**Kick-off: feed-axis servo motor, 27 Nm**

We make servo motors and sell them through dealers to machine-tool builders and retrofit shops. They need a brushless AC servo motor, with a holding brake and a position encoder, to drive a feed axis directly or by belt. Plan for 4,000 a year.

**Duty**
- 27 Nm continuous at standstill, 80 Nm peak, and 6.1 kW at 3000 rpm, in 40 °C air. The axis has no air or coolant supply.
- Smooth running at creeping feed.
- Hold 80 Nm with the power off.
- 2 kN belt pull at the middle of the shaft end. 20,000 h at 3000 rpm without regreasing.
- IP64: coolant splash and fine dust.

**What it must fit**
- Machine face: to suit IEC FF215, spigot 180 j6, four 14 mm holes on a 215 mm circle.
- Shaft end: 38 k6 x 80, 10 x 8 key, M12 centre thread.
- Drives already in the field: 400 V mains, 600 V link, 24 V brake output, 5 V sin/cos encoder input with 2048 periods, KTY 84 temperature input.
- Existing cable sets: M40 size 1.5 power plug, leaving toward the shaft end, and M23 17-pole signal plug.

**Room and handling**
- At most 380 mm behind the flange face, 215 mm wide, and 165 mm from shaft centre to the highest point.
- At most 40 kg, and it must hang roughly level from a hoist.
- A dealer's fitter must be able to change the encoder with the motor still on the machine.

**Our shop**
We are a motor builder with a winding room and a turning shop. Our lathes hold a band of about 0.027 mm on diameter; anything finer must be ground between centres. Coils go in by hand, wire by wire.

## Design

**Torque without a fan**

The hard requirement is 27 Nm at standstill with nothing to carry the heat away but the motor's own skin. A 3:1 reducer would let a 9 Nm motor do it, but that motor would have to turn at 9000 rpm, and the gears would add backlash to a feed axis. An induction rotor makes heat in the middle, where still air can't reach it. So I choose permanent magnets on the rotor and direct drive.

The rotor carries magnets to 111 mm diameter over a 90 mm core. The pull on its skin is 27 / (2π x 0.0555² x 0.09) = 15.5 kPa, a level the heat test has to prove without a fan. At 80 Nm it is 46 kPa, for short bursts only.

Eight poles of NdFeB, 3.45 mm thick, are glued on in four rows. With 36 slots and 8 poles, cogging repeats every 5 degrees, so each row is turned 1.25 degrees from the last to spread it. At 3000 rpm the magnets press outward with about 0.14 MPa. The 0.4 mm aramid band then carries 0.14 x 55.5 / 0.4 = 19 MPa. Between band and stator bore, 0.6 mm is left.

Eighteen coils of 14 turns give 84 turns a phase. I reckon on 99 V per 1000 rpm and 1.6 Nm per ampere, so 27 Nm takes 17 A. Four 1.12 mm wires in hand have 3.94 mm² of copper, or 4.3 A/mm². At 3000 rpm the motor generates 297 V, or 420 V at the crest, well inside the 600 V link.

**A square body round a 215 mm bolt circle**

A round flange with 14 mm holes on 215 and 5.5 mm of metal outside them is 240 mm across, wider than the 215 allowed. A 192 mm square with its corners cut at 240 keeps the same metal at the bolts and fits.

The corners also hold the body together. The housing is a 6063 extrusion, because its section is constant: bore, four screw ports and hollows beside them. Each shield is pulled on by four M10 screws. The front ones sit in corner pockets behind the flange. They enter from the side, and the hex key reaches them through the 14 mm flange holes.

The stator is shrunk into the housing, 178.3 mm in a 178 mm bore. Aluminium outgrows steel by about 178 x 11.5e-6 x 95 = 0.19 mm with both at 115 °C, so 0.11 mm of grip remains. A 6 x 3 mm key welded to the core backs this up. Its tail ends 1 mm short of the rear shield's spigot, so the core can't slide back more than 1 mm.

**Belt pull, bearings and shaft**

The bearings are 253.5 mm apart and the pull acts 60.5 mm ahead of the front one. That puts 2000 x 314 / 253.5 = 2480 N on the front bearing and 480 N on the rear. With its share of the rotor's weight the front one sees about 2.53 kN. A 6208, rated at about 31 kN, would last some 10,000 h at 3000 rpm, half the target. A 6308 on the same shaft, at about 41 kN, gives (41 / 2.53)³ million turns, or 23,000 h and more. A 6206, at about 19.5 kN, is ample at the rear: even 1 kN, more than belt, rotor and spring put on it, would leave 41,000 h. It slides in its seat against a wave spring, so the housing can grow.

The C45 shaft is 40 mm at the front bearing and brake. The front end of the brake's keyway sees 477 N x 228.5 mm = 109 Nm on about 5,360 mm³, which is 20 MPa. The circlip groove sees 98 Nm on 5,180 mm³, or 19 MPa. Even with a notch factor of three that is 60 MPa, modest against the 250 MPa or so that C45 endures in rotating bending. Counted as 40 mm throughout, the shaft bows about 0.02 mm between its bearings, against the 0.6 mm gap.

The output key carries 80 / 0.019 = 4200 N on 3 x 60 mm, or 23 MPa. The brake's key is the hardest worked: 4000 N on 3 x 33 mm, 40 MPa.

**Where the brake goes**

The brake's armature moves only 0.3 mm. Behind the stator, some 230 mm from the locating bearing, the housing would outgrow the shaft by 230 x 11.5e-6 x 80 = 0.21 mm and use up most of that gap. So the brake sits in a deep front shield, right behind the locating bearing. One steel retainer clamps the bearing's outer ring and centres the brake. A picked shim makes the ring nip, so the gap needs no setting. Four M6 screws hold shield, retainer and brake together, each taking 80 / (4 x 0.058) = 345 N of brake torque.

I buy the brake by its guaranteed minimum: 80 Nm hot and worn, with 24 V and 31 W to release it. The room I give it is 138 mm across and 48 mm deep to the pole face. The supplier has to confirm that minimum in that room, and at any gap from 0.12 to 0.48 mm, the spread left without setting.

**An encoder that can be reached**

The encoder sits at the very back under its own cover, on a 1:10 taper in the shaft. The housing outgrows the shaft here too, by about a quarter of a millimetre, and the rear bearing floats. A rigid mount would put that into the encoder's own small bearings. A 0.4 mm spring plate on crossed leaves gives along and across the axis but holds the encoder against turning.

**Leads and sealing**

The power receptacle points forward from a hood on top. Phase leads rise from the rear winding head through a bushed opening under it. The earth lead has its own screw in the housing. The brake's leads run back along a notch in the top of the stator. The encoder harness and the sensor's leads go up into a swivelling M23 elbow on the rear shield.

I expect the skin to pass 100 °C at full load, so O-rings and hood gasket are FKM, and the lead bush is glass-filled PA6. Slot liners and wedges are PET. Plain PET isn't good for class F, so film and strip must come faced with aramid paper.

A skin that hot also burns a hand. So a hot-surface sign, a 50 mm polyester triangle with glue good for 150 °C, sits beside the rating plate. The instructions to be packed with every motor must demand an open guard wherever people can reach it, which may cost some cooling, and a wait before the encoder is changed.

**Making 4,000 a year**

Each motor takes 180 stator and 180 rotor sheets, 720,000 of each a year, which pays for progressive dies. The shields are gravity die-cast A356, because they need deep pockets and heavy bosses. In the front one, 14 mm diagonal ribs feed the brake-screw bosses from the corners. Cover and hood are small and thin-walled, so they are die-cast A380. Lug, rating plate and spring plate are laser-cut. The shaft's seats are ground.

**Order of assembly**

Stack and weld the core, line the slots, wind by hand (a 1.12 mm wire passes the 2.6 mm slot mouth), wedge and impregnate. Heat the housing to 150 °C, where its bore has grown about 0.5 mm, and drop the stator in from the rear. Build the rotor with brake, retainer, bearings and front shield as one unit and guide it in. Then come the rear shield, leads, hood, encoder, elbow and cover. To change the encoder, the fitter takes off the cover and works from behind.

**Check against the brief**

- 27 Nm and 6.1 kW in 40 °C air: to be tested, also behind an open guard. I estimate 136 °C in the winding at 3000 rpm.
- 80 Nm peak: shaft and keys meet it, with 8 MPa of shear and at most 40 MPa on a key, where about 100 is usual for steel; the magnets' resistance to that current when hot is to be tested.
- Smooth creeping feed: to be tested.
- Holding 80 Nm: to be tested. A hanging axis could drop if heat or wear weakened a brake that is merely rated at 80 Nm, so the order makes 80 Nm the guaranteed minimum, hot and worn. The supplier has yet to confirm it, and it equals the target, with no margin. If he can't, a larger brake is needed, and a deeper front shield if that brake is longer.
- 2 kN belt pull: met, about 20 MPa of bending in the shaft (60 of some 250 with the notch), and 8 MPa of shear with the 80 Nm peak on top.
- 20,000 h: met for bearing fatigue. Grease life in a body this hot is to be worked out from the measured bearing temperature before release, and tested.
- IP64: to be tested. The drive end has no lip seal on the shaft, only a 0.3 mm gap and the bearing's own seal. That saves friction and a wearing part, but it is the weak spot. If it leaks, the front shield must take a lip seal.
- Shaft end: met, ground to 38.01 ±0.008.
- Flange: hole circle and spigot met. The spigot can't go between grinding centres, so it is turned to 180 ±0.014 and can miss j6 by 0.003 at its lower limit. Every spigot is gauged and any under 179.989 rejected, at the cost of some castings. Those that pass, 179.989 to 180.014, are j6.
- Drive and plugs: met by the bought encoder (5 V, 2048 periods), sensor (KTY 84), brake (24 V) and receptacles (M40 size 1.5 facing the shaft end, M23 17-pole).
- Length 341 of 380 mm behind the flange, width 194 of 215 mm over the rivets, height 148.5 of 165 mm above the shaft centre at the lug: met.
- Mass: met, under 40 kg. I budget 32 kg; the pieces may add up to about 34, to be weighed.
- Hanging level: an eye bolt at the front and a lug at the rear, on opposite sides of the centre line. To be tested.
- Encoder change on the machine: to be tested. The cover, the plug, the encoder's centre screw and the spring plate's M4 screws are reached from behind, but a 1:10 taper can stick, so a means of forcing it off has to be added, and the new encoder must be aligned to the rotor's poles. That can need the brake released, so the instructions must have a hanging axis propped first.

design.py (build123d, millimetres) builds the pieces and their assembly, and ends with product, the parts list, where each made piece names the folder of its shop programs. Its other words: bodies: what moves as one, the first standing still; joins: how the copies of a body hold; joints: a tree, each at 0 in the pose drawn; after: joints that move first; holds_by: the pair that keeps a setting, or hand, or load; stops: copies that meet at the end of a range; cables: drawn only; order: each copy with the way it comes from, and how far; show: about six seconds of the product at work; stands: false if it is held, hung or bolted down; mounted: what a wall, door or bench holds; part_of: the larger machine; in_place: wound, tied or threaded where it sits; carries: the load of its use; yearly: how many are made in a year; spec: the ratings, loads, sizes and flows of such a product; drives: what moves each axis; tools: tool points with their payload; tolerances: datums, sizes and fits that matter, by piece. Part 1 of 3:

FILE: design.py
"""Permanent-magnet AC servo motor, shaft height 100: 27 Nm, 3000 rpm, holding brake, sin/cos encoder.

Round pieces are built along their own z, which lies along the motor's axis (+x, from the flange to the rear);
their x is then the product's y, and their y points up.
"""
import math

from build123d import *


# ---------------------------------------------------------------- body
SIDE, CORNERS, EDGE_R = 192, 240, 1.5
AXIS_Z = SIDE / 2
FRONT_L, HOUSING_L, REAR_L, LAND_H, COVER_H = 72, 214, 42, 2, 11
REAR_X = FRONT_L + HOUSING_L
BACK_X = REAR_X + REAR_L
COVER_X = BACK_X + LAND_H
STOCK, DRAFT = 1.2, 1.5  # machining stock of the shields, and draft of the castings
PITCH = {3: 0.5, 4: 0.7, 5: 0.8, 6: 1, 8: 1.25, 10: 1.5, 12: 1.75}
TAP_DRILL = {3: 2.5, 4: 3.3, 5: 4.2, 6: 5, 8: 6.8, 10: 8.5, 12: 10.2}
CLEAR = {3: 3.4, 4: 4.5, 5: 5.5, 6: 6.6, 8: 9, 10: 11}
DRILL_POINT = 140
BEARING_FIT, KEY_FIT, PUSH_FIT = 0.015, 0.02, 0.06  # interference: bearing seats m5, keyways P9, caps, shells and rivets

# ---------------------------------------------------------------- flange, IEC 60072 FF215
FLANGE_T, SPIGOT_D, SPIGOT_H, SPIGOT_BORE = 11, 180, 4, 168
BOLT_R, BOLT_HOLE = 215 / 2, 14
POCKET_FLOOR, POCKET_END, POCKET_FRONT_R, POCKET_REAR_R = 95, 61, 4, 2.5
CORNER_STEP, CORNER_BAND = 0.4, (2.5, 67.5)  # the corners step in where the slides close
FACING_D, FLANGE_FACED_TO, EAR_FACED_TO = 80, 95.5, 98.5  # the disc cutter that faces the bolt seats
EYE_X, EYE_Y, EYE_TURN, EYE_BOSS_D, EYE_TAP = 17.5, 41, 35, 20, 15

# ---------------------------------------------------------------- joints of shields and housing
JOINT_D, JOINT_L, JOINT_BORE, JOINT_PLAY, RECESS_L = 184, 9, 176, 0.1, 10
CORD, GROOVE_W, GROOVE_DEEP = 2, 2.7, 1.55  # static O-ring, squeezed 22%
JOINT_GROOVE = 3
TIE_TAP = 24

# ---------------------------------------------------------------- front bearing and brake
FRONT_BEARING, FRONT_BALL, FRONT_BEARING_X = (40, 90, 23), 15, 9  # 6308
FRONT_WALL, FRONT_HUB_D, BEARING_LEDGE_D, SHAFT_GAP_D = 6, 102, 78, 40.6
FRONT_RIB, FEED_RIB = 5, 14  # the diagonal ribs feed the brake screws' bosses from the flange's corners
SHIM_BORE, SHIM_T = 70, 0.2
LEDGE_X, RETAINER_X = FRONT_BEARING_X - SHIM_T, FRONT_BEARING_X + FRONT_BEARING[2]
RETAINER_D, RETAINER_BORE, RETAINER_T, RETAINER_PILOT, PILOT_PLAY = 130, 76, 4, 2, 0.05
HUB_FACE = RETAINER_X + RETAINER_PILOT
BRAKE_X = HUB_FACE + RETAINER_T
BRAKE_SCREW_R, BRAKE_SCREW_SEAT, BRAKE_SCREW_SINK, BRAKE_BOSS_D, BRAKE_SEAL_T = 58, 7, 11, 15, 1
BRAKE_D, BRAKE_L, BRAKE_BASE, BRAKE_MAGNET_T, BRAKE_PILOT_D, BRAKE_BORE = 138, 48, 9, 4, 84, 56
POLE_WALL, POLE_T, POLE_SPLIT, BRAKE_LEAD_Z = 6, 5, 50, 22
ARMATURE_T, BRAKE_GAP, BRAKE_SPRING_T, BRAKE_RIVET_R = 7, 0.3, 0.5, 48
BRAKE_HUB_D, BRAKE_FLANGE_D, BRAKE_FLANGE_T = 52, 114, 5.2
BRAKE_FLANGE_Z = BRAKE_L + ARMATURE_T + BRAKE_GAP + BRAKE_SPRING_T
BRAKE_END_X = BRAKE_X + BRAKE_FLANGE_Z + BRAKE_FLANGE_T
CLIP_T, CLIP_GROOVE_D, CLIP_GROOVE_W = 1.75, 37.5, 1.85  # DIN 471, 40 mm

# ---------------------------------------------------------------- stator
SHEET_T, SHEETS, CORE_X = 0.5, 180, 138
CORE_L = SHEET_T * SHEETS
CORE_END = CORE_X + CORE_L
STATOR_D, STATOR_BORE, SHRINK_FIT, PROFILE_BORE = 178, 113, 0.3, 176
SLOTS, TOOTH_W, SLOT_MOUTH, SLOT_NECK, SLOT_FLOOR, SLOT_R = 36, 5.2, 2.6, 57.8, 78, 1.2
SLOT_PITCH = 360 / SLOTS
NOTCH_TURNS, NOTCH_W, NOTCH_DEEP = (0, 90, 180), 6, 3.2  # weld seams in the side ones, brake leads in the top one
STATOR_KEY, STATOR_KEY_TURN, STATOR_KEY_PLAY = (6, 3), 270, 0.3  # half in the core, half in a groove of the extrusion
LINER_T, LINER_PAST, WEDGE_T, WEDGE_R, WEDGE_LEG = 0.25, 3, 0.5, 0.75, 4
COIL_IN = SLOT_NECK + 1
COILS, COIL_SPAN, FIRST_COIL = SLOTS // 2, 5 * SLOT_PITCH, 45
HEAD_L, HEAD_FOOT, HEAD_IN, HEAD_OUT, BUNDLE_T, BUNDLE_FALL, LEG_HALF = 34, 3, 71, 84.5, 7.6, 0.4, 4.25
PHASE_OF_COIL = "UWVWVUVUW" * 2  # 36 slots, 8 poles, single layer; 14 turns of 4 x 1.12 mm a coil; of each nine, the 2nd, 5th and 8th are reversed
SENSOR_D, SENSOR_L, SENSOR_R, SENSOR_Z, SENSOR_COIL = 3, 14, 64.5, 15, 1

# ---------------------------------------------------------------- rotor
ROTOR_D, ROTOR_SEAT, ROTOR_FIT, ROTOR_HOLE, ROTOR_HOLE_R = 104, 52, 0.08, 16, 38.5
POLES, MAGNET_ROWS, MAGNET_T, MAGNET_ARC, MAGNET_GAP, STAGGER, GLUE = 8, 4, 3.45, 38, 0.2, 1.25, 0.05
MAGNET_OUT = ROTOR_D / 2 + GLUE + MAGNET_T
BAND_T = 0.4
RING_D, RING_WEB, RING_HUB_D, RING_L, RING_SEAT, RING_FIT = 98, 3, 62, 9, 50, 0.06
PUTTY_R, PUTTY_TURN = 41, (200, 20)

# ---------------------------------------------------------------- shaft; end to DIN 748, keys to DIN 6885 A
END_D, END_L, END_TAP = 38, 80, 28
END_FIT = 0.01  # the middle of k6
KEY, KEY_X, KEY_DEEP = (10, 8, 70), -40, 5
BRAKE_KEY, BRAKE_KEY_X, BRAKE_KEY_DEEP = (12, 8, 45), 68, 5
CORE_KEY, CORE_KEY_X, CORE_KEY_DEEP = (8, 7, 90), CORE_X + CORE_L / 2, 4
REAR_BEARING, REAR_BALL, REAR_BEARING_X, FLOAT_PLAY = (30, 62, 16), 9.5, 266, 0.02
FRONT_NECK_D, REAR_NECK_D, TAIL_D, TAIL_X = 48, 39, 28, 288
TAPER_D, TAPER, TAPER_L, TAPER_BORE, TAPER_TAP = 9.25, 1 / 10, 17.5, 7.5, 30  # encoder seat

# ---------------------------------------------------------------- housing
VOID_IN, VOID_FROM, PROFILE_WALL, PORT_RIB = 95.5, 45, 4, 17  # hollows of the extrusion
OPENING_X, OPENING_D, BUSH_BORE, BUSH_FLANGE, BUSH_L = 245, 28, 25, 31, 7
EARTH_X, EARTH_Y, LOCK_T = 261.5, 13, 0.6
PLATE, PLATE_X, PLATE_Z, RIVET_PITCH, RIVET_D, RIVET_L, RIVET_HOLE_L = (73, 26, 0.5), 112, 137.5, 64, 2, 5, 6
SIGN_SIDE, SIGN_T, SIGN_R, SIGN_X = 50, 0.2, 3, 190  # hot-surface sign, beside the rating plate

# ---------------------------------------------------------------- rear shield and cover
COVER_SIDE, COVER_CORNERS, COVER_WALL = 157, 196, 3
COVER_SCREW_R, COVER_SCREW_TURN, COVER_SINK, COVER_SEAT, COVER_TAP = 84.5, 35, 9.8, 5.5, 13
TIE_SINK, TIE_SEAT = 17, 31.5
CAST_VOID_IN, CAST_VOID_FROM, CAST_RIB = 99, 48, 21  # cored corners; the wall inside them feeds the sides from the screws' ribs
ROOM_D, ROOM_SEAT_L, REAR_WALL, REAR_HUB_D, REAR_HOLE = 140, 9, 4.5, 74, 36
COVER_SPIGOT_L, COVER_SPIGOT_BORE, COVER_GROOVE = 7, 131, 2.2
WAVE_L, WAVE_PRESS, WAVE_T, WAVES = 3, 0.2, 0.6, 4
REAR_HUB_Z = REAR_BEARING_X - REAR_X - 1
BULKHEAD_Z = REAR_BEARING_X + REAR_BEARING[2] + WAVE_L - REAR_X
LUG_Y, LUG_Z, LUG_T, LUG_EYE, LUG_R, LUG_EYE_AT, LUG_FOOT_W, LUG_TAP = -41.5, 184, 5, 19, 18.5, (-14.5, 42), 25, 15

# ---------------------------------------------------------------- encoder
ENCODER_X, ENCODER_D, ENCODER_L, ENCODER_CAP_L, ENCODER_TURN = 294, 56.5, 26, 14, 60
ENCODER_SHAFT_D, ENCODER_SEAT, ENCODER_SCREW_R, BOARD_Z, BOARD_T = 14, 16, 21, 24.4, 1.6
SPRING_PLATE_T, SPRING_PLATE_R, SPRING_RING, SPRING_PLATE_W = 0.4, 44, (28.5, 60), 100
LEAF_W, LEAF_SLOT, LEAF_PAD_R, LEAF_ROOT_R = 1.5, (48, 15), 4, 0.8
ENCODER_BOSS_Z = ENCODER_X - SPRING_PLATE_T - REAR_X
HEADER, HEADER_R, PLUG_L = (8, 16, 6), 17, 9

# ---------------------------------------------------------------- connectors
HOOD_X, HOOD_SIDE, HOOD_FOOT, HOOD_R, HOOD_SCREWS, HOOD_SINK, HOOD_SEAT = 232, 83, 9, 24.5, 72, 8, 4.6
HOOD_FLAT, HOOD_FLAT_DEEP = (7, 32), 2
HOOD_ROOM, HOOD_ROOM_R, HOOD_TAP = (-21, 35), 19, 9
GASKET, GASKET_X, GASKET_R, GASKET_T, GASKET_SEAT = (64, 54), 7, 3.5, 2, 1.55
GASKET_WINDOW = (HOOD_ROOM[1] - HOOD_ROOM[0], 2 * HOOD_ROOM_R + 2)
MOUTH_X, MOUTH_Z = HOOD_X - HOOD_SIDE / 2, SIDE + HOOD_R
POWER_SHANK_D, POWER_SHANK_L, POWER_THREAD, POWER_L, POWER_BORE, POWER_COLLAR = 36, 18, 40, 26, 31, (44, 1.5)  # size 1.5, M40 x 1.5
POWER_GROOVE, POWER_GROOVE_Z, GRUB_Z, GRUB_L, GRUB_SUNK = (2, 1.15), 13, 6, 8, 0.2  # the shank's O-ring and set screw
POWER_CAP, POWER_PIN_R, POWER_PIN_END = (45, 27), 9.5, 22
POWER_PINS = {"U": 30, "W": 90, "V": 150, "PE": 330, "+": 210, "-": 270}
SIGNAL_X, SIGNAL_Y, SIGNAL_PAD, SIGNAL_HOLE, SIGNAL_TAP = 308.5, 45, 31, 15, 7
SIGNAL_FLANGE, SIGNAL_FLANGE_T, SIGNAL_SCREWS, SIGNAL_BODY, SIGNAL_H = 26, 3, 19.8, (23, 22), 32  # M23 x 1
SIGNAL_STUB, SIGNAL_GROOVE = 9, 1.15
SIGNAL_AXIS, SIGNAL_REACH, SIGNAL_THREAD, SIGNAL_BORE, SIGNAL_PIN_END, SIGNAL_CAP = 21, 36, 23, 18, 14, (27, 19)


# ================================================================ helpers
def polar(r, angle):
    return r * math.cos(math.radians(angle)), r * math.sin(math.radians(angle))


def lean(height, angle=DRAFT):
    return height * math.tan(math.radians(angle))


def mirrored(points):
    return points + [(u, -v, *rest) for u, v, *rest in reversed(points)]


def outline(points, plane=Plane.XY):
    """A closed outline through (u, v) or (u, v, corner radius)."""
    with BuildSketch() as sketch:
        with BuildLine():
            Polyline(*[p[:2] for p in points], close=True)
        make_face()
        for u, v, radius in (p for p in points if len(p) == 3):
            fillet(sketch.vertices().sort_by_distance((u, v, 0))[0], radius)
    return plane * sketch.sketch


def half_section(points):
    """An outline of (radius, z) to revolve about z."""
    return outline(points, Plane.XZ)


def octagon(side, corners, radius=0):
    """A square with its corners cut."""
    with BuildSketch() as sketch:
        Rectangle(side, side)
        Rectangle(corners, corners, rotation=45, mode=Mode.INTERSECT)
        if radius:
            fillet(sketch.vertices(), radius)
    return sketch.sketch


def turned(points):
    with BuildPart() as part:
        revolve(half_section(points), Axis.Z)
    return part.part


def tube(inner_d, outer_d, z0, z1):
    return turned([(inner_d / 2, z0), (outer_d / 2, z0), (outer_d / 2, z1), (inner_d / 2, z1)])


def peg(d, z0, z1, draft=DRAFT):
    """A round boss or cored hole, d across at z0, that narrows toward z1."""
    return turned([(0, z0), (d / 2, z0), (d / 2 - lean(abs(z1 - z0), draft), z1), (0, z1)])


def cored_sink(d, mouth, seat):
    """A cast counterbore, d across at its seat."""
    return turned([(0, mouth), (d / 2 + lean(abs(seat - mouth), 3), mouth), (d / 2, seat, 0.5), (0, seat)])


def drill_tip(d):
    return lean(d / 2, 90 - DRILL_POINT / 2)


def drill_depth(size, thread):
    """Full-diameter depth of the tap drill under a blind thread."""
    return thread + 2 * PITCH[size]


def blind_hole(d, depth):
    return turned([(0, 0), (d / 2, 0), (d / 2, -depth), (0, -depth - drill_tip(d))])


def tapped_hole(size, thread):
    """A blind thread from z = 0 downward."""
    core, deep = TAP_DRILL[size], drill_depth(size, thread)
    return turned([(0, 0), (size / 2, 0), (size / 2, -thread), (core / 2, -thread), (core / 2, -deep), (0, -deep - drill_tip(core))])


def spigot_path(d, length, groove_at):
    """Turned outline of a sealed spigot from its tip to its shoulder, as (radius, distance from the shoulder)."""
    r, root = (d - JOINT_PLAY) / 2, d / 2 - GROOVE_DEEP
    return [(r - 0.8, length), (r, length - 0.8), (r, groove_at + GROOVE_W), (root, groove_at + GROOVE_W), (root, groove_at), (r, groove_at), (r, 0)]


def corner_voids(start, rib, inner, inset=0):
    """The eight hollows beside the corner screws, counted from +x toward +y: from start along a side to the screw's rib, outside the radius inner."""
    wall = PROFILE_WALL + inset
    with BuildSketch() as sketch:
        add(octagon(SIDE - 2 * wall, CORNERS - 2 * wall))
        Circle(inner + inset, mode=Mode.SUBTRACT)
        for angle in (0, 90):
            Rectangle(2 * SIDE, 2 * (start + inset), rotation=angle, mode=Mode.SUBTRACT)
            Rectangle(2 * SIDE, rib + 2 * inset, rotation=angle + 45, mode=Mode.SUBTRACT)
        fillet(sketch.vertices(), 1.8 - inset / 2)
    return sorted(sketch.faces(), key=lambda f: math.atan2(f.center().Y, f.center().X) % math.tau)


def cored_void(k, start, z0, z1):
    """One of these hollows as a casting has it, drafted from its mouth at z0."""
    ends = [Pos(0, 0, z) * corner_voids(start, CAST_RIB, CAST_VOID_IN, lean(z - z0, 1.3))[k] for z in (z0, z1)]
    with BuildPart() as void:
        loft(ends, ruled=True)
    return void.part


def spigot_blank(d, root, tip):
    """A spigot as cast, with stock, draft and a blend at its root."""
    r, way = d / 2 + STOCK, math.copysign(1, tip - root)
    return turned([(0, root - way), (r + 2, root - way), (r + 2, root), (r + 0.1, root, 1), (r + 0.1 - lean(abs(tip - root)), tip), (0, tip)])


BOLTS = [polar(BOLT_R, 45 + 90 * k) for k in range(4)]
BRAKE_SCREWS = [polar(BRAKE_SCREW_R, 45 + 90 * k) for k in range(4)]
COVER_SCREWS = [polar(COVER_SCREW_R, COVER_SCREW_TURN + 90 * k) for k in range(4)]
PLATE_SCREWS = [polar(SPRING_PLATE_R, ENCODER_TURN + way) for way in (90, -90)]
SQUARE = [(-1, -1), (1, -1), (1, 1), (-1, 1)]
HOOD_HOLES = [(u * HOOD_SCREWS / 2, v * HOOD_SCREWS / 2) for u, v in SQUARE]
SIGNAL_HOLES = [(u * SIGNAL_SCREWS / 2, v * SIGNAL_SCREWS / 2) for u, v in SQUARE]
RIVETS_X = [PLATE_X + way * RIVET_PITCH / 2 for way in (-1, 1)]
FAR = CORNERS / 2 + 5


def top_face(x, y, z):
    """A place on the top of a piece that is built along the axis; its z points out of that face."""
    return Plane((x, y, z), x_dir=(1, 0, 0), z_dir=(0, 1, 0)).location


# ================================================================ front shield
def front_shield_casting():
    """Gravity die casting; four slides form the sides with their pockets."""
    back, rim = FRONT_L + STOCK, FRONT_L + JOINT_L + STOCK
    inner, hub, seat = JOINT_BORE / 2, FRONT_HUB_D / 2, FRONT_BEARING[1] / 2 - STOCK
    top, ledge = HUB_FACE + STOCK, LEDGE_X + STOCK
    mouth = lean(FAR - CORNERS / 2, 2)
    root = lean(CORNERS / 2 - POCKET_FLOOR, 2)
    pocket = outline([(FAR, FLANGE_T + 0.3 - mouth), (POCKET_FLOOR, FLANGE_T + 0.3 + root, POCKET_FRONT_R),
                      (POCKET_FLOOR, POCKET_END - 0.3 - root, POCKET_REAR_R), (FAR, POCKET_END - 0.3 + mouth)], Plane.XZ)
    step = outline([(CORNERS / 2 + CORNER_STEP, CORNER_BAND[0] - CORNER_STEP), (CORNERS / 2 - CORNER_STEP, CORNER_BAND[0] + CORNER_STEP),
                    (CORNERS / 2 - CORNER_STEP, CORNER_BAND[1] - CORNER_STEP), (CORNERS / 2 + CORNER_STEP, CORNER_BAND[1] + CORNER_STEP)], Plane.XZ)
    with BuildPart() as shield:
        extrude(Pos(0, 0, -STOCK) * octagon(SIDE, CORNERS, EDGE_R), back + STOCK)
        for k in range(4):
            extrude(Rot(0, 0, 45 + 90 * k) * pocket, SIDE / 3, both=True, mode=Mode.SUBTRACT)
            extrude(Rot(0, 0, 45 + 90 * k) * step, SIDE / 3, both=True, mode=Mode.SUBTRACT)
        with Locations(top_face(EYE_Y, SIDE / 2, EYE_X)):
            add(peg(EYE_BOSS_D + 2 * lean(18), -18, 0))
        # centring spigot and joint ring
        add(spigot_blank(SPIGOT_D, -STOCK, -SPIGOT_H - STOCK))
        add(turned([(0, -SPIGOT_H - STOCK), (SPIGOT_BORE / 2, -SPIGOT_H - STOCK), (SPIGOT_BORE / 2 - 0.3, 0, 1.5), (0, 0)]), mode=Mode.SUBTRACT)
        add(spigot_blank(JOINT_D, back, rim))
        # room for the brake, round the bearing hub
        add(turned([(inner, rim), (inner - lean(rim - FRONT_WALL, 1), FRONT_WALL, 3), (hub + lean(top - FRONT_WALL), FRONT_WALL, 3), (hub, top),
                    (seat, top), (seat - 0.5, ledge, 1.5), (BEARING_LEDGE_D / 2, ledge), (BEARING_LEDGE_D / 2 - 0.3, FRONT_WALL, 1.5), (0, FRONT_WALL), (0, rim)]), mode=Mode.SUBTRACT)
        # ribs, and bosses for the brake screws
        with BuildSketch(Plane.XY.offset(FRONT_WALL - 1)):
            for turn, wide in ((0, FRONT_RIB), (45, FEED_RIB)):
                with PolarLocations((hub + inner) / 2, 4, turn):
                    Rectangle(inner - hub + 6, wide)
        extrude(amount=HUB_FACE - FRONT_WALL - 4, taper=DRAFT)
        with BuildSketch(Plane.XY.offset(FRONT_WALL - 1)):
            with PolarLocations(BRAKE_SCREW_R, 4, 45):
                Circle(BRAKE_BOSS_D / 2 + lean(top))
                Rectangle(BRAKE_SCREW_R - seat - 2, BRAKE_BOSS_D + 2 * lean(top), align=(Align.MAX, Align.CENTER))
        extrude(amount=top - FRONT_WALL + 1, taper=DRAFT)
        with Locations((EYE_Y, SIDE / 2 - EYE_TAP - 1)):  # under the eye bolt's thread
            add(peg(EYE_BOSS_D - 5, FRONT_WALL - 1, EYE_X + 8))
        with Locations(BRAKE_SCREWS):
            add(cored_sink(BRAKE_SCREW_SINK - 2 * STOCK, 0, BRAKE_SCREW_SEAT - STOCK), mode=Mode.SUBTRACT)
    return shield.part


FRONT_FACE_PATH = [(SPIGOT_D / 2 - 0.8, -SPIGOT_H), (SPIGOT_D / 2, -SPIGOT_H + 0.8), (SPIGOT_D / 2, 0), (FAR, 0)]
FRONT_JOINT_PATH = [(r, FRONT_L + z) for r, z in spigot_path(JOINT_D, JOINT_L, JOINT_GROOVE)] + [(FAR, FRONT_L)]
FRONT_SEAT_PATH = [(FRONT_BEARING[1] / 2 + 0.8, HUB_FACE), (FRONT_BEARING[1] / 2, HUB_FACE - 0.8), (FRONT_BEARING[1] / 2, LEDGE_X), (BEARING_LEDGE_D / 2 - 1, LEDGE_X)]
HUB_FACED_R = BRAKE_SCREW_R + BRAKE_BOSS_D / 2 + 2


def make_front_shield():
    rim = FRONT_L + JOINT_L
    with BuildPart() as shield:
        add(front_shield_casting())
        # turned: flange face and spigot, joint, bearing seat, shaft gap
        add(turned([(SPIGOT_BORE / 2 - 2, -SPIGOT_H - 2), (SPIGOT_BORE / 2 - 2, -SPIGOT_H), *FRONT_FACE_PATH, (FAR, -SPIGOT_H - 2)]), mode=Mode.SUBTRACT)
        add(turned([(JOINT_BORE / 2 - 2, rim + 2), (JOINT_BORE / 2 - 2, rim), *FRONT_JOINT_PATH, (FAR, rim + 2)]), mode=Mode.SUBTRACT)
        add(turned([(HUB_FACED_R, HUB_FACE + 2), (HUB_FACED_R, HUB_FACE), *FRONT_SEAT_PATH, (FRONT_SEAT_PATH[-1][0], HUB_FACE + 2)]), mode=Mode.SUBTRACT)
        add(tube(0, SHAFT_GAP_D, -2, FRONT_WALL + 1), mode=Mode.SUBTRACT)
        # bolt seats behind the flange, and screw seats on the ears
        with PolarLocations(FLANGE_FACED_TO + FACING_D / 2, 4, 45):
            add(tube(0, FACING_D, FLANGE_T, FLANGE_T + 8), mode=Mode.SUBTRACT)
        with PolarLocations(EAR_FACED_TO + FACING_D / 2, 4, 45):
            add(tube(0, FACING_D, POCKET_END - 8, POCKET_END), mode=Mode.SUBTRACT)
        with Locations(BOLTS):
            add(tube(0, BOLT_HOLE, -1, FLANGE_T + 1), mode=Mode.SUBTRACT)
            add(tube(0, CLEAR[10], POCKET_END - 1, FRONT_L + 1), mode=Mode.SUBTRACT)
        with Locations(BRAKE_SCREWS):
            add(tube(0, CLEAR[6], 0, HUB_FACE + 1), mode=Mode.SUBTRACT)
            add(tube(0, BRAKE_SCREW_SINK, 0, BRAKE_SCREW_SEAT), mode=Mode.SUBTRACT)
        with Locations(top_face(EYE_Y, SIDE / 2, EYE_X)):
            add(tapped_hole(8, EYE_TAP), mode=Mode.SUBTRACT)
    return shield.part


# ================================================================ housing
def housing_profile():
    """The extruded section, with four screw ports at the core size of M10 and the groove of the stator's key."""
    with BuildSketch() as profile:
        add(octagon(SIDE, CORNERS, EDGE_R))
        Circle(PROFILE_BORE / 2, mode=Mode.SUBTRACT)
        add(corner_voids(VOID_FROM, PORT_RIB, VOID_IN), mode=Mode.SUBTRACT)
        with Locations(BOLTS):
            Circle(TAP_DRILL[10] / 2, mode=Mode.SUBTRACT)
        with PolarLocations((STATOR_D + STATOR_KEY[1]) / 2 + STATOR_KEY_PLAY, 1, STATOR_KEY_TURN):
            Rectangle(2 * STATOR_KEY[1], STATOR_KEY[0] + STATOR_KEY_PLAY, align=(Align.MAX, Align.CENTER), mode=Mode.SUBTRACT)
    return profile.sketch


RECESS_PATH = [(JOINT_D / 2 + 0.6, 0), (JOINT_D / 2, 1.5), (JOINT_D / 2, RECESS_L)]
STATOR_SEAT_PATH = [(r, HOUSING_L - z) for r, z in RECESS_PATH] + [
    (STATOR_D / 2 + 0.8, HOUSING_L - RECESS_L), (STATOR_D / 2, HOUSING_L - RECESS_L - 2), (STATOR_D / 2, CORE_X - FRONT_L), (PROFILE_BORE / 2 - 1, CORE_X - FRONT_L)]


def make_housing():
    inside = PROFILE_BORE / 2 - 1
    with BuildPart() as housing:
        extrude(housing_profile(), HOUSING_L)
        add(turned([(inside, 0), *RECESS_PATH, (inside, RECESS_L)]), mode=Mode.SUBTRACT)
        add(turned([(inside, HOUSING_L), *STATOR_SEAT_PATH]), mode=Mode.SUBTRACT)
        with Locations(BOLTS):
            add(tube(0, 10, 0, TIE_TAP), mode=Mode.SUBTRACT)
            add(tube(0, 10, HOUSING_L - TIE_TAP, HOUSING_L), mode=Mode.SUBTRACT)
        # under the hood: opening for the leads, earth thread, four screws
        with Locations(top_face(0, SIDE / 2, OPENING_X - FRONT_L)):
            add(tube(0, OPENING_D, -15, 0), mode=Mode.SUBTRACT)
        with Locations(top_face(EARTH_Y, SIDE / 2, EARTH_X - FRONT_L)):
            add(tube(0, 5, -12, 0), mode=Mode.SUBTRACT)
        with Locations([top_face(v, SIDE / 2, HOOD_X + u - FRONT_L) for u, v in HOOD_HOLES]):
            add(tapped_hole(4, HOOD_TAP), mode=Mode.SUBTRACT)
        with Locations([Plane((-SIDE / 2, PLATE_Z - AXIS_Z, x - FRONT_L), z_dir=(-1, 0, 0)).location for x in RIVETS_X]):
            add(blind_hole(RIVET_D, RIVET_HOLE_L), mode=Mode.SUBTRACT)
    return housing.part


# ================================================================ rear shield
SIGNAL_Z, SIGNAL_HOLE_L = SIGNAL_X - REAR_X, 48


def rear_shield_casting():
    """Gravity die casting, drawn along the axis: encoder room open to the rear, hub and pockets to the front."""
    rim, land = -JOINT_L - STOCK, REAR_L + LAND_H + STOCK
    room, floor, deep = ROOM_D / 2 - STOCK, BULKHEAD_Z + REAR_WALL, REAR_L - REAR_WALL
    inner, hub, seat, nose = JOINT_BORE / 2, REAR_HUB_D / 2, REAR_BEARING[1] / 2 - STOCK, REAR_HUB_Z - STOCK
    wall = room + REAR_WALL
    with BuildPart() as shield:
        extrude(Pos(0, 0, -STOCK) * octagon(SIDE, CORNERS), REAR_L + STOCK, taper=DRAFT)
        fillet([e for e in shield.edges() if e.bounding_box().size.Z > 1], EDGE_R)
        fillet(shield.edges().group_by(Axis.Z)[-1], 1)
        extrude(Pos(0, 0, REAR_L) * octagon(COVER_SIDE, COVER_CORNERS, EDGE_R), LAND_H + STOCK, taper=DRAFT)
        # pad for the signal connector
        with BuildSketch(Plane.XY.offset(-STOCK)):
            with Locations((SIGNAL_Y, SIDE / 2 + STOCK + 0.6)):
                Rectangle(SIGNAL_PAD + 1.5, 5, align=(Align.CENTER, Align.MAX))
        extrude(amount=REAR_L + STOCK - 2, taper=1)
        add(spigot_blank(JOINT_D, -STOCK, rim))
        # front side: bearing hub, bulkhead and the ring pocket round the encoder room
        add(peg(REAR_HUB_D + 2 * lean(-nose), 0, nose))
        add(turned([(inner, rim), (inner - lean(deep - rim), deep, 3), (wall + lean(deep, 1), deep, 3), (wall - 0.5, BULKHEAD_Z, 3),
                    (hub + lean(-nose), BULKHEAD_Z, 3), (hub + lean(rim - nose) + 0.1, rim)]), mode=Mode.SUBTRACT)
        add(turned([(0, nose), (seat + 0.1, nose), (seat - 0.4, BULKHEAD_Z - STOCK, 1.5), (0, BULKHEAD_Z - STOCK)]), mode=Mode.SUBTRACT)
        starts = {1: SIGNAL_Y + SIGNAL_SCREWS / 2 + 8, 2: 7 - LUG_Y}  # clear of the connector's and the lug's holes
        for k in range(8):
            add(cored_void(k, starts.get(k, CAST_VOID_FROM), -STOCK, deep), mode=Mode.SUBTRACT)
        with BuildSketch(Plane.XY.offset(deep + 1)):
            with PolarLocations((wall + inner) / 2, 4, COVER_SCREW_TURN - 45):
                Rectangle(inner - wall + 3, 5.5)
        extrude(amount=-deep, taper=DRAFT)
        with Locations(COVER_SCREWS):
            add(peg(13, deep + 1, REAR_L - COVER_TAP - 5))
        # encoder room with two bosses for the spring plate
        add(turned([(0, land), (room, land), (room - lean(land - floor), floor, 3), (0, floor)]), mode=Mode.SUBTRACT)
        with Locations(PLATE_SCREWS):
            add(peg(11, floor - 1, ENCODER_BOSS_Z, 3))
        # counterbores of the corner screws
        with Locations(BOLTS):
            add(cored_sink(TIE_SINK, REAR_L, TIE_SEAT), mode=Mode.SUBTRACT)
    return shield.part


REAR_JOINT_PATH = [(r, -z) for r, z in spigot_path(JOINT_D, JOINT_L, JOINT_GROOVE)] + [(FAR, 0)]
FLOAT_R = (REAR_BEARING[1] + FLOAT_PLAY) / 2
REAR_SEAT_PATH = [(FLOAT_R + 0.8, REAR_HUB_Z), (FLOAT_R, REAR_HUB_Z + 0.8), (FLOAT_R, BULKHEAD_Z),
                  (REAR_HOLE / 2, BULKHEAD_Z), (REAR_HOLE / 2, BULKHEAD_Z + REAR_WALL + 1)]
ROOM_SEAT_PATH = [(ROOM_D / 2 + 0.6, REAR_L + LAND_H), (ROOM_D / 2, REAR_L + LAND_H - 1.5), (ROOM_D / 2, REAR_L + LAND_H - ROOM_SEAT_L), (ROOM_D / 2 - 2, REAR_L + LAND_H - ROOM_SEAT_L)]


def make_rear_shield():
    land = REAR_L + LAND_H
    with BuildPart() as shield:
        add(rear_shield_casting())
        # turned: joint, bearing seat, land and bore for the cover
        add(turned([(JOINT_BORE / 2 - 2, -JOINT_L - 2), (JOINT_BORE / 2 - 2, -JOINT_L), *REAR_JOINT_PATH, (FAR, -JOINT_L - 2)]), mode=Mode.SUBTRACT)
        add(turned([(0, REAR_HUB_Z - 2), (REAR_HUB_D / 2 + 2, REAR_HUB_Z - 2), (REAR_HUB_D / 2 + 2, REAR_HUB_Z), *REAR_SEAT_PATH, (0, REAR_SEAT_PATH[-1][1])]), mode=Mode.SUBTRACT)
        add(turned([(FAR, land + 2), (FAR, land), *ROOM_SEAT_PATH, (ROOM_SEAT_PATH[-1][0], land + 2)]), mode=Mode.SUBTRACT)
        with Locations(BOLTS):
            add(tube(0, CLEAR[10], -1, REAR_L), mode=Mode.SUBTRACT)
        with Locations([(u, v, land) for u, v in COVER_SCREWS]):
            add(tapped_hole(5, COVER_TAP), mode=Mode.SUBTRACT)
        with Locations((LUG_Y, LUG_Z - AXIS_Z, REAR_L)):
            add(tapped_hole(8, LUG_TAP), mode=Mode.SUBTRACT)
        with Locations(PLATE_SCREWS):
            add(tube(0, 4, BULKHEAD_Z - 1, ENCODER_BOSS_Z), mode=Mode.SUBTRACT)
        # signal connector: pad, way for the harness, four screws
        with Locations(top_face(SIGNAL_Y, SIDE / 2, SIGNAL_Z)):
            Box(2 * SIGNAL_PAD, 2 * REAR_L, 3, align=(Align.CENTER, Align.CENTER, Align.MIN), mode=Mode.SUBTRACT)
            add(tube(0, SIGNAL_HOLE, -SIGNAL_HOLE_L, 0), mode=Mode.SUBTRACT)
            with Locations(SIGNAL_HOLES):
                add(tapped_hole(3, SIGNAL_TAP), mode=Mode.SUBTRACT)
    return shield.part


# ================================================================ cover
COVER_STOCK, COVER_BOSS_D = 0.8, 15.5


def cover_casting():
    roof, ring, bore, rim = COVER_H - COVER_WALL, ROOM_D / 2 + COVER_STOCK, COVER_SPIGOT_BORE / 2, -COVER_SPIGOT_L - COVER_STOCK
    with BuildPart() as cover:
        extrude(Pos(0, 0, -COVER_STOCK) * octagon(COVER_SIDE, COVER_CORNERS), COVER_H + COVER_STOCK, taper=2)
        fillet([e for e in cover.edges() if e.bounding_box().size.Z > 1], 2)
        fillet(cover.edges().group_by(Axis.Z)[-1], 1.2)
        extrude(Pos(0, 0, -COVER_STOCK) * octagon(COVER_SIDE - 2 * COVER_WALL, COVER_CORNERS - 2 * COVER_WALL, 3), roof + COVER_STOCK, taper=3, mode=Mode.SUBTRACT)
        fillet([e for e in cover.edges() if abs(e.bounding_box().min.Z - roof) < 0.01], 1)
        inside, outside = bore - lean(roof - rim, 2), ring - 0.2 + lean(roof - rim, 2)
        add(turned([(inside - 2, roof + 1), (inside - 2, roof), (inside, roof, 1.5), (bore, rim), (ring - 0.2, rim), (outside, roof, 1.2), (outside + 1.5, roof), (outside + 1.5, roof + 1)]))  # spigot
        with BuildSketch(Plane.XY.offset(roof + 1)):  # screw bosses, tied to the wall
            with PolarLocations(0, 4), Locations(COVER_SCREWS[0]):
                Circle(COVER_BOSS_D / 2)
                Rectangle(COVER_BOSS_D / 2, COVER_BOSS_D, align=(Align.MIN, Align.CENTER))
        extrude(amount=-roof - 1 - COVER_STOCK, taper=3)
        with Locations(COVER_SCREWS):
            add(cored_sink(COVER_SINK, COVER_H, COVER_SEAT), mode=Mode.SUBTRACT)
    return cover.part


COVER_JOINT_PATH = [(r, -z) for r, z in spigot_path(ROOM_D, COVER_SPIGOT_L, COVER_GROOVE)] + [(COVER_CORNERS / 2 + 5, 0)]


def make_cover():
    with BuildPart() as cover:
        add(cover_casting())
        add(turned([(COVER_SPIGOT_BORE / 2 - 2, -COVER_SPIGOT_L - 2), (COVER_SPIGOT_BORE / 2 - 2, -COVER_SPIGOT_L), *COVER_JOINT_PATH, (COVER_JOINT_PATH[-1][0], -COVER_SPIGOT_L - 2)]), mode=Mode.SUBTRACT)
        with Locations(COVER_SCREWS):
            add(tube(0, CLEAR[5], -1, COVER_H), mode=Mode.SUBTRACT)
    return cover.part


# ================================================================ power hood (x along the motor, z up from its foot)
def arch(radius, base, plane):
    """A round top about the mouth's axis, on drafted sides that run down to base."""
    u, v = polar(radius, DRAFT)
    foot = u + lean(HOOD_R + v - base)
    with BuildSketch() as sketch:
        with BuildLine():
            Polyline((-u, HOOD_R + v), (-foot, base), (foot, base), (u, HOOD_R + v))
            ThreePointArc((u, HOOD_R + v), (0, HOOD_R + radius), (-u, HOOD_R + v))
        make_face()
    return plane * sketch.sketch


def hood_room():
    """Room for the leads"""
    half, high = HOOD_SIDE / 2, 2 * HOOD_R + 1
    with BuildPart() as room:
        extrude(arch(HOOD_ROOM_R, -1, Plane.YZ.offset(HOOD_ROOM[0])), HOOD_ROOM[1] - HOOD_ROOM[0], dir=(1, 0, 0))
        sides = outline([(HOOD_ROOM[0], -1), (HOOD_ROOM[1], -1), (HOOD_ROOM[1] - lean(high), high), (HOOD_ROOM[0] + lean(high), high)], Plane.XZ)
        extrude(sides, half, both=True, mode=Mode.INTERSECT)
        fillet([e for e in room.edges() if e.bounding_box().size.X < 2 and e.bounding_box().max.Z > 1 and e.center().X > 0], 3)
    return room.part


def hood_pockets():
    """Cored from below on both sides of the mouth's boss"""
    start, end = 3.5 - HOOD_SIDE / 2, GASKET_X - GASKET[0] / 2
    with BuildPart() as pockets:
        with BuildSketch():
            with Locations(mirrored([((start + end) / 2, HOOD_R - 10)])):
                RectangleRounded(end - start, 15, 2)
        extrude(amount=HOOD_R - 8, taper=3)
        with Locations(Plane.YZ.location * Pos(0, HOOD_R)):
            add(tube(0, POWER_SHANK_D + 6, -HOOD_SIDE, 0), mode=Mode.SUBTRACT)
    return pockets.part


def mouth_core():
    return peg(POWER_SHANK_D - 0.8, 0, HOOD_SIDE / 2 + HOOD_ROOM[0] + 2)


def hood_casting():
    """Die casting, drawn upward; one slide forms the front face and the mouth."""
    half, high = HOOD_SIDE / 2, 2 * HOOD_R + 1
    with BuildSketch() as section:
        add(arch(HOOD_R, 1, Plane.XY))
        add(outline([(-half, 0), (half, 0), (half - lean(HOOD_FOOT), HOOD_FOOT, 1.2), (-half + lean(HOOD_FOOT), HOOD_FOOT, 1.2)]))
        fillet([v for v in section.vertices() if abs(v.Y - HOOD_FOOT) < 0.01 and abs(v.X) < HOOD_R + 2], 1.2)
    with BuildPart() as hood:
        extrude(Plane.YZ.offset(-half) * section.sketch, HOOD_SIDE, dir=(1, 0, 0))
        split(bisect_by=Plane((half, 0, 0), z_dir=(1, 0, lean(1))), keep=Keep.BOTTOM)
        fillet([e for e in hood.edges() if e.bounding_box().size.X < 2 and e.bounding_box().max.Z > 1], 1)
        # flat for a label on one side
        flat = HOOD_R + lean(HOOD_R - HOOD_FOOT) - HOOD_FLAT_DEEP
        with BuildSketch(Plane.XY.offset(HOOD_FOOT)):
            with Locations((sum(HOOD_FLAT) / 2, flat + 4)):
                Rectangle(HOOD_FLAT[1] - HOOD_FLAT[0], 8)
        extrude(amount=high, taper=-DRAFT, mode=Mode.SUBTRACT)
        add(hood_room(), mode=Mode.SUBTRACT)
        with Locations(Plane.YZ.offset(-half).location * Pos(0, HOOD_R)):
            add(mouth_core(), mode=Mode.SUBTRACT)
        # underside: seat of the gasket and pockets under the ledges
        with BuildSketch():
            with Locations((GASKET_X, 0)):
                RectangleRounded(GASKET[0] + 1, GASKET[1] + 1, GASKET_R + 0.5)
        extrude(amount=GASKET_SEAT, taper=5, mode=Mode.SUBTRACT)
        with BuildSketch():
            with Locations((0, half - 7), (0, 7 - half)):
                SlotOverall(HOOD_SCREWS - 15, 7.5)
            with Locations(mirrored([(6.5 - half, HOOD_R - 1)])):
                SlotOverall(13, 7, rotation=90)
        extrude(amount=HOOD_FOOT - 3.5, taper=4, mode=Mode.SUBTRACT)
        fillet([e for e in hood.edges() if abs(e.center().Z - HOOD_FOOT + 3.5) < 0.01 and e.bounding_box().size.Z < 0.01], 1)
        add(hood_pockets(), mode=Mode.SUBTRACT)
        with Locations(HOOD_HOLES):
            add(cored_sink(HOOD_SINK, HOOD_FOOT, HOOD_SEAT), mode=Mode.SUBTRACT)
    return hood.part


def make_power_hood():
    half, r = HOOD_SIDE / 2, POWER_SHANK_D / 2
    with BuildPart() as hood:
        add(hood_casting())
        with Locations(Plane.YZ.offset(-half).location * Pos(0, HOOD_R)):
            add(turned([(0, 0), (r + 0.5, 0), (r, 0.5), (r, half + HOOD_ROOM[0] + 2), (0, half + HOOD_ROOM[0] + 2)]), mode=Mode.SUBTRACT)
        with Locations(HOOD_HOLES):
            add(tube(0, CLEAR[4], -1, HOOD_FOOT), mode=Mode.SUBTRACT)
        with Locations((GRUB_Z - half, 0)):  # set screw of the receptacle, outside its O-ring; the housing keeps it from backing out
            add(tube(0, 4, 0, HOOD_R), mode=Mode.SUBTRACT)
    return hood.part


def make_hood_gasket():
    with BuildPart() as gasket:
        with BuildSketch():
            with Locations((GASKET_X, 0)):
                RectangleRounded(*GASKET, GASKET_R)
            with Locations((sum(HOOD_ROOM) / 2, 0)):
                RectangleRounded(*GASKET_WINDOW, GASKET_R, mode=Mode.SUBTRACT)
        extrude(amount=GASKET_T)
    return gasket.part


# ================================================================ lug and plate
def lug_outline():
    """The screw is at the origin; the flat foot rests on the cover's land, so that the lug can't turn."""
    foot, corner = LUG_Z - AXIS_Z - COVER_SIDE / 2 - 0.1, 5
    centres = [(LUG_EYE_AT, LUG_R), ((corner - LUG_FOOT_W / 2, corner - foot), corner), ((LUG_FOOT_W / 2 - corner, corner - foot), corner)]
    with BuildSketch() as sketch:
        touch = []
        for (a, ra), (b, rb) in zip(centres, centres[1:] + centres[:1]):
            way = math.degrees(math.atan2(b[1] - a[1], b[0] - a[0]) - math.acos((ra - rb) / math.dist(a, b)))
            touch += [Vector(a) + polar(ra, way), Vector(b) + polar(rb, way)]
        with BuildLine():
            for k in range(0, 6, 2):
                side = Line(touch[k], touch[k + 1])
                TangentArc(touch[k + 1], touch[(k + 2) % 6], tangent=side % 1)
        make_face()
        Circle(CLEAR[8] / 2, mode=Mode.SUBTRACT)
        with Locations(LUG_EYE_AT):
            Circle(LUG_EYE / 2, mode=Mode.SUBTRACT)
    return sketch.sketch


def make_lifting_lug():
    with BuildPart() as lug:
        extrude(lug_outline(), LUG_T, dir=(0, 0, 1))
    return lug.part


def plate_outline():
    with BuildSketch() as sketch:
        RectangleRounded(*PLATE[:2], 1)
        with GridLocations(RIVET_PITCH, 0, 2, 1):
            Circle(RIVET_D / 2 + 0.15, mode=Mode.SUBTRACT)
    return sketch.sketch


def make_rating_plate():
    with BuildPart() as plate:
        extrude(plate_outline(), PLATE[2])
    return plate.part


def make_warning_sign():
    """A triangle, point up."""
    half, high = SIGN_SIDE / 2, lean(SIGN_SIDE / 2, 60)
    with BuildPart() as sign:
        extrude(outline([(-half, -high / 2, SIGN_R), (half, -high / 2, SIGN_R), (0, high / 2, SIGN_R)]), SIGN_T, dir=(0, 0, 1))
    return sign.part


# ================================================================ stator
def slot_half(r):
    """Half the slot's width at r; the teeth have parallel sides."""
    return lean(r, SLOT_PITCH / 2) - TOOTH_W / 2 / math.cos(math.radians(SLOT_PITCH / 2))


SLOT = mirrored([(STATOR_BORE / 2 - 1, -SLOT_MOUTH / 2), (SLOT_NECK, -SLOT_MOUTH / 2), (SLOT_NECK, -slot_half(SLOT_NECK)), (SLOT_FLOOR, -slot_half(SLOT_FLOOR), SLOT_R)])
NOTCH = mirrored([(STATOR_D / 2 + 1, NOTCH_W / 2), (STATOR_D / 2 - NOTCH_DEEP, NOTCH_W / 2, 1)])
KEY_NOTCH = mirrored([(STATOR_D / 2 + 1, STATOR_KEY[0] / 2), ((STATOR_D - STATOR_KEY[1]) / 2, STATOR_KEY[0] / 2)])
STATOR_KEY_L = REAR_X - RECESS_L - CORE_X


def make_stator_sheet():
    """Punched from strip that is coated with insulating varnish (C5) on both sides."""
    with BuildPart() as sheet:
        with BuildSketch():
            Circle((STATOR_D + SHRINK_FIT) / 2)
            Circle(STATOR_BORE / 2, mode=Mode.SUBTRACT)
            with PolarLocations(0, SLOTS, SLOT_PITCH / 2):
                add(outline(SLOT), mode=Mode.SUBTRACT)
            with Locations([Rot(0, 0, turn) for turn in NOTCH_TURNS]):
                add(outline(NOTCH), mode=Mode.SUBTRACT)
            with Locations(Rot(0, 0, STATOR_KEY_TURN)):
                add(outline(KEY_NOTCH), mode=Mode.SUBTRACT)
        extrude(amount=SHEET_T)
    return sheet.part

def make_stator_key():
    """Welded to the core. It clocks the core and backs up the shrink fit;
    its tail ends at the rear shield's spigot, so that the core can't leave its shoulder."""
    with BuildPart() as key:
        Box(STATOR_KEY[1], STATOR_KEY[0], STATOR_KEY_L, align=(Align.CENTER, Align.CENTER, Align.MIN))
    return key.part


def slot_body(inset, start=SLOT_NECK):
    """The slot's body behind the tooth tips, inset from its walls."""
    floor = SLOT_FLOOR - inset
    return outline(mirrored([(start, inset - slot_half(start)), (floor, inset - slot_half(floor), SLOT_R - inset)]))


def wedge_body(inset):
    """What the wedge encloses, from its back on the tooth tips to the ends of its legs, inset from its outside."""
    back, end, side = SLOT_NECK + inset, SLOT_NECK + WEDGE_LEG, LINER_T + inset
    return outline(mirrored([(back, side - slot_half(back), WEDGE_R - inset), (end, side - slot_half(end))]))


def wedge_section():
    with BuildSketch() as section:
        add(wedge_body(0))
        add(wedge_body(WEDGE_T), mode=Mode.SUBTRACT)
    return section.sketch


def make_slot_liner():
    with BuildPart() as liner:
        with BuildSketch(Plane.XY.offset(-LINER_PAST)):
            add(slot_body(0))
            add(slot_body(LINER_T, SLOT_NECK - 1), mode=Mode.SUBTRACT)
        extrude(amount=CORE_L + 2 * LINER_PAST)
    return liner.part


def make_slot_wedge():
    """A U of polyester strip that shuts the slot's mouth; its legs lap inside the liner, so that no wire sees bare iron."""
    with BuildPart() as wedge:
        extrude(Pos(0, 0, -LINER_PAST) * wedge_section(), CORE_L + 2 * LINER_PAST, dir=(0, 0, 1))
    return wedge.part


def bundle_z(angle):
    """Height of the end turn's middle over the core, at that angle from the coil's first slot."""
    return HEAD_L - BUNDLE_T / 2 - BUNDLE_FALL * (angle + LEG_HALF)


def bundle_section(angle, inner, outer, thick):
    with BuildSketch(Plane(origin=(0, 0, bundle_z(angle)), x_dir=polar(1, angle), z_dir=polar(1, angle - 90))) as sketch:
        with Locations(((inner + outer) / 2, 0)):
            RectangleRounded(outer - inner, thick, 2.5)
    return sketch.sketch


def make_coil():
    """One coil of the basket winding. Its end turns climb on the first side and pass under the next two coils."""
    last = COIL_SPAN + LEG_HALF
    with BuildPart() as head:
        loft([bundle_section(-LEG_HALF + (last + LEG_HALF) * k / 6, HEAD_IN, HEAD_OUT, BUNDLE_T) for k in range(7)])
        for side in (0, COIL_SPAN):
            loft([bundle_section(side + way * (LEG_HALF - 0.3), COIL_IN + 0.1, HEAD_OUT - 4, BUNDLE_T - 0.4) for way in (-1, 1)], ruled=True)
        with BuildSketch(Plane.XY.offset(HEAD_FOOT)):
            with Locations(((COIL_IN + HEAD_IN) / 2, 0)):
                RectangleRounded(HEAD_IN - COIL_IN - 1, 2 * LEG_HALF - 0.5, 2.5)
        extrude(amount=bundle_z(0) - HEAD_FOOT)
        for side in (0, COIL_SPAN):  # the wires give way to the wedges as these slide in
            extrude(Rot(0, 0, side) * wedge_section(), HEAD_L, dir=(0, 0, 1), mode=Mode.SUBTRACT)
    with BuildSketch() as leg:
        add(slot_body(LINER_T, SLOT_NECK + WEDGE_LEG))
        add(wedge_body(WEDGE_T))
    with BuildPart() as coil:
        extrude(Pos(0, 0, -HEAD_FOOT - 1) * leg.sketch, CORE_L + 2 * HEAD_FOOT + 2, dir=(0, 0, 1))
        extrude(Rot(0, 0, COIL_SPAN) * Pos(0, 0, -bundle_z(COIL_SPAN)) * leg.sketch, CORE_L + 2 * bundle_z(COIL_SPAN), dir=(0, 0, 1))
        add(Pos(0, 0, CORE_L) * head.part)
        add(head.part.mirror(Plane.XY))
    return coil.part


def make_temperature_sensor():
    with BuildPart() as sensor:
        add(tube(0, SENSOR_D, 0, SENSOR_L))
        fillet(sensor.edges().sort_by(Axis.Z)[0], 1)
    return sensor.part


# ================================================================ rotor
END_SEAT_D, FRONT_SEAT_D, REAR_SEAT_D = END_D + END_FIT, FRONT_BEARING[0] + BEARING_FIT, REAR_BEARING[0] + BEARING_FIT
SHAFT_PATH = [
    (END_SEAT_D / 2 - 1, -END_L), (END_SEAT_D / 2, 1 - END_L), (END_SEAT_D / 2, 0),
    (FRONT_SEAT_D / 2 - 0.4, 0), (FRONT_SEAT_D / 2, 1), (FRONT_SEAT_D / 2, BRAKE_END_X),
    (FRONT_NECK_D / 2 - 0.5, BRAKE_END_X), (FRONT_NECK_D / 2, BRAKE_END_X + 0.5), (FRONT_NECK_D / 2, CORE_X - RING_L - 3),
    ((RING_SEAT + RING_FIT) / 2, CORE_X - RING_L - 1), ((RING_SEAT + RING_FIT) / 2, CORE_X),
    ((ROTOR_SEAT + ROTOR_FIT) / 2, CORE_X), ((ROTOR_SEAT + ROTOR_FIT) / 2, CORE_END - 0.3), (ROTOR_SEAT / 2 - 0.2, CORE_END),
    ((RING_SEAT + RING_FIT) / 2, CORE_END), ((RING_SEAT + RING_FIT) / 2, CORE_END + RING_L + 1), (FRONT_NECK_D / 2, CORE_END + RING_L + 3),
    (REAR_NECK_D / 2, CORE_END + RING_L + 8), (REAR_NECK_D / 2, REAR_BEARING_X - 0.8), (REAR_NECK_D / 2 - 0.8, REAR_BEARING_X),
    (REAR_SEAT_D / 2, REAR_BEARING_X), (REAR_SEAT_D / 2, REAR_BEARING_X + REAR_BEARING[2]),
    (TAIL_D / 2, REAR_BEARING_X + REAR_BEARING[2] + 2), (TAIL_D / 2, TAIL_X - 0.5), (TAIL_D / 2 - 0.5, TAIL_X)]
KEYWAYS = [(KEY, KEY_X, END_D / 2 - KEY_DEEP), (BRAKE_KEY, BRAKE_KEY_X, FRONT_BEARING[0] / 2 - BRAKE_KEY_DEEP), (CORE_KEY, CORE_KEY_X, ROTOR_SEAT / 2 - CORE_KEY_DEEP)]
END_SINK_D = 16


def make_shaft():
    with BuildPart() as shaft:
        add(turned([(0, -END_L), *SHAFT_PATH, (0, TAIL_X)]))
        add(tube(CLIP_GROOVE_D, 50, FRONT_BEARING_X - CLIP_GROOVE_W, FRONT_BEARING_X), mode=Mode.SUBTRACT)
        # centre hole DIN 332 DS M12
        with Locations(Pos(0, 0, -END_L) * Rot(180, 0, 0)):
            add(tapped_hole(12, END_TAP), mode=Mode.SUBTRACT)
            add(peg(END_SINK_D, 0, -6, 30), mode=Mode.SUBTRACT)
        # encoder seat, taper 1:10, with its M5 thread
        with Locations((0, 0, TAIL_X)):
            add(tapped_hole(5, TAPER_TAP), mode=Mode.SUBTRACT)
            add(turned([(0, 0), (TAPER_D / 2, 0), (TAPER_BORE / 2, -TAPER_L), (TAPER_BORE / 2, -TAPER_L - 0.5), (0, -TAPER_L - 0.5 - drill_tip(TAPER_BORE))]), mode=Mode.SUBTRACT)
        for (wide, high, long), middle, floor in KEYWAYS:
            with BuildSketch(top_face(0, floor, middle)):
                SlotOverall(long, wide - KEY_FIT, rotation=90)
            extrude(amount=high, mode=Mode.SUBTRACT)
    return shaft.part


ROTOR_KEYWAY = mirrored([(ROTOR_SEAT / 2 - 2, -CORE_KEY[0] / 2 - 0.02), (ROTOR_SEAT / 2 - CORE_KEY_DEEP + CORE_KEY[1] + 0.3, -CORE_KEY[0] / 2 - 0.02, 0.3)])
ROTOR_HOLES = [polar(ROTOR_HOLE_R, 360 / POLES * (k + 0.5)) for k in range(POLES)]


def make_rotor_sheet():
    """Punched from strip that is coated with insulating varnish (C5) on both sides."""
    with BuildPart() as sheet:
        with BuildSketch():
            Circle(ROTOR_D / 2)
            Circle(ROTOR_SEAT / 2, mode=Mode.SUBTRACT)
            add(outline(ROTOR_KEYWAY), mode=Mode.SUBTRACT)
            with Locations(ROTOR_HOLES):
                Circle(ROTOR_HOLE / 2, mode=Mode.SUBTRACT)
        extrude(amount=SHEET_T)
    return sheet.part


RING_OUTSIDE = [(RING_HUB_D / 2 - 0.5, RING_L), (RING_HUB_D / 2, RING_L - 0.5), (RING_HUB_D / 2, RING_WEB + 1), (RING_HUB_D / 2 + 1, RING_WEB), (RING_D / 2 - 0.3, RING_WEB), (RING_D / 2, RING_WEB - 0.3), (RING_D / 2, 0)]
RING_BORE = [(RING_SEAT / 2 + 0.3, RING_L), (RING_SEAT / 2, RING_L - 0.3), (RING_SEAT / 2, 0.6), (RING_SEAT / 2 + 0.6, 0)]


def make_end_ring():
    with BuildPart() as ring:
        revolve(half_section(RING_OUTSIDE + RING_BORE[::-1]), Axis.Z)
    return ring.part


def make_magnet():
    long = CORE_L / MAGNET_ROWS
    with BuildPart() as magnet:
        corners = [(MAGNET_OUT - MAGNET_T, MAGNET_GAP / 2), (MAGNET_OUT, MAGNET_GAP / 2), (MAGNET_OUT, long - MAGNET_GAP / 2), (MAGNET_OUT - MAGNET_T, long - MAGNET_GAP / 2)]
        revolve(Rot(0, 0, -MAGNET_ARC / 2) * half_section(corners), Axis.Z, MAGNET_ARC)
    return magnet.part


def make_rotor_band():
    return tube(2 * MAGNET_OUT, 2 * (MAGNET_OUT + BAND_T), 0, CORE_L)


def make_balance_putty():
    with BuildPart() as putty:
        with BuildSketch():
            SlotOverall(16, 9, rotation=90)
        extrude(amount=3.5)
        fillet(putty.edges().group_by(Axis.Z)[-1], 2.5)
    return putty.part


def parallel_key(size):
    """DIN 6885 A, lying along x on z = 0."""
    with BuildPart() as key:
        with BuildSketch():
            SlotOverall(size[2], size[0])
        extrude(amount=size[1])
        chamfer(key.edges().group_by(Axis.Z)[-1] + key.edges().group_by(Axis.Z)[0], 0.4)
    return key.part


def make_output_key():
    return parallel_key(KEY)


def make_brake_key():
    return parallel_key(BRAKE_KEY)


def make_core_key():
    return parallel_key(CORE_KEY)


# ================================================================ bearings
def inner_ring(size, ball):
    bore, outside, wide = size
    pitch = (bore + outside) / 4
    with BuildPart() as ring:
        revolve(half_section([(bore / 2, 0, 1), (pitch - 0.3 * ball, 0), (pitch - 0.3 * ball, wide), (bore / 2, wide, 1)]), Axis.Z)
        with Locations((0, 0, wide / 2)):
            Torus(pitch, ball / 2 + 0.02, mode=Mode.SUBTRACT)
    return ring.part


def outer_ring(size, ball):
    bore, outside, wide = size
    pitch = (bore + outside) / 4
    lip, land = pitch - 0.3 * ball + 0.05, pitch + 0.3 * ball
    with BuildPart() as ring:
        revolve(half_section([(land, 1.8), (lip, 1.8), (lip, 0.6), (land, 0.6), (land, 0), (outside / 2, 0, 1), (outside / 2, wide, 1),
                              (land, wide), (land, wide - 0.6), (lip, wide - 0.6), (lip, wide - 1.8), (land, wide - 1.8)]), Axis.Z)
        with Locations((0, 0, wide / 2)):
            Torus(pitch, ball / 2)
    return ring.part


def make_front_inner_ring():
    return inner_ring(FRONT_BEARING, FRONT_BALL)


def make_front_outer_ring():
    return outer_ring(FRONT_BEARING, FRONT_BALL)


def make_rear_inner_ring():
    return inner_ring(REAR_BEARING, REAR_BALL)


def make_rear_outer_ring():
    return outer_ring(REAR_BEARING, REAR_BALL)


RETAINER_L = 2 * RETAINER_PILOT + RETAINER_T - 0.3
RETAINER_FRONT = [((FRONT_BEARING[1] - PILOT_PLAY) / 2 - 0.4, 0), ((FRONT_BEARING[1] - PILOT_PLAY) / 2, 0.4), ((FRONT_BEARING[1] - PILOT_PLAY) / 2, RETAINER_PILOT),
                  (RETAINER_D / 2 - 0.4, RETAINER_PILOT), (RETAINER_D / 2, RETAINER_PILOT + 0.4)]
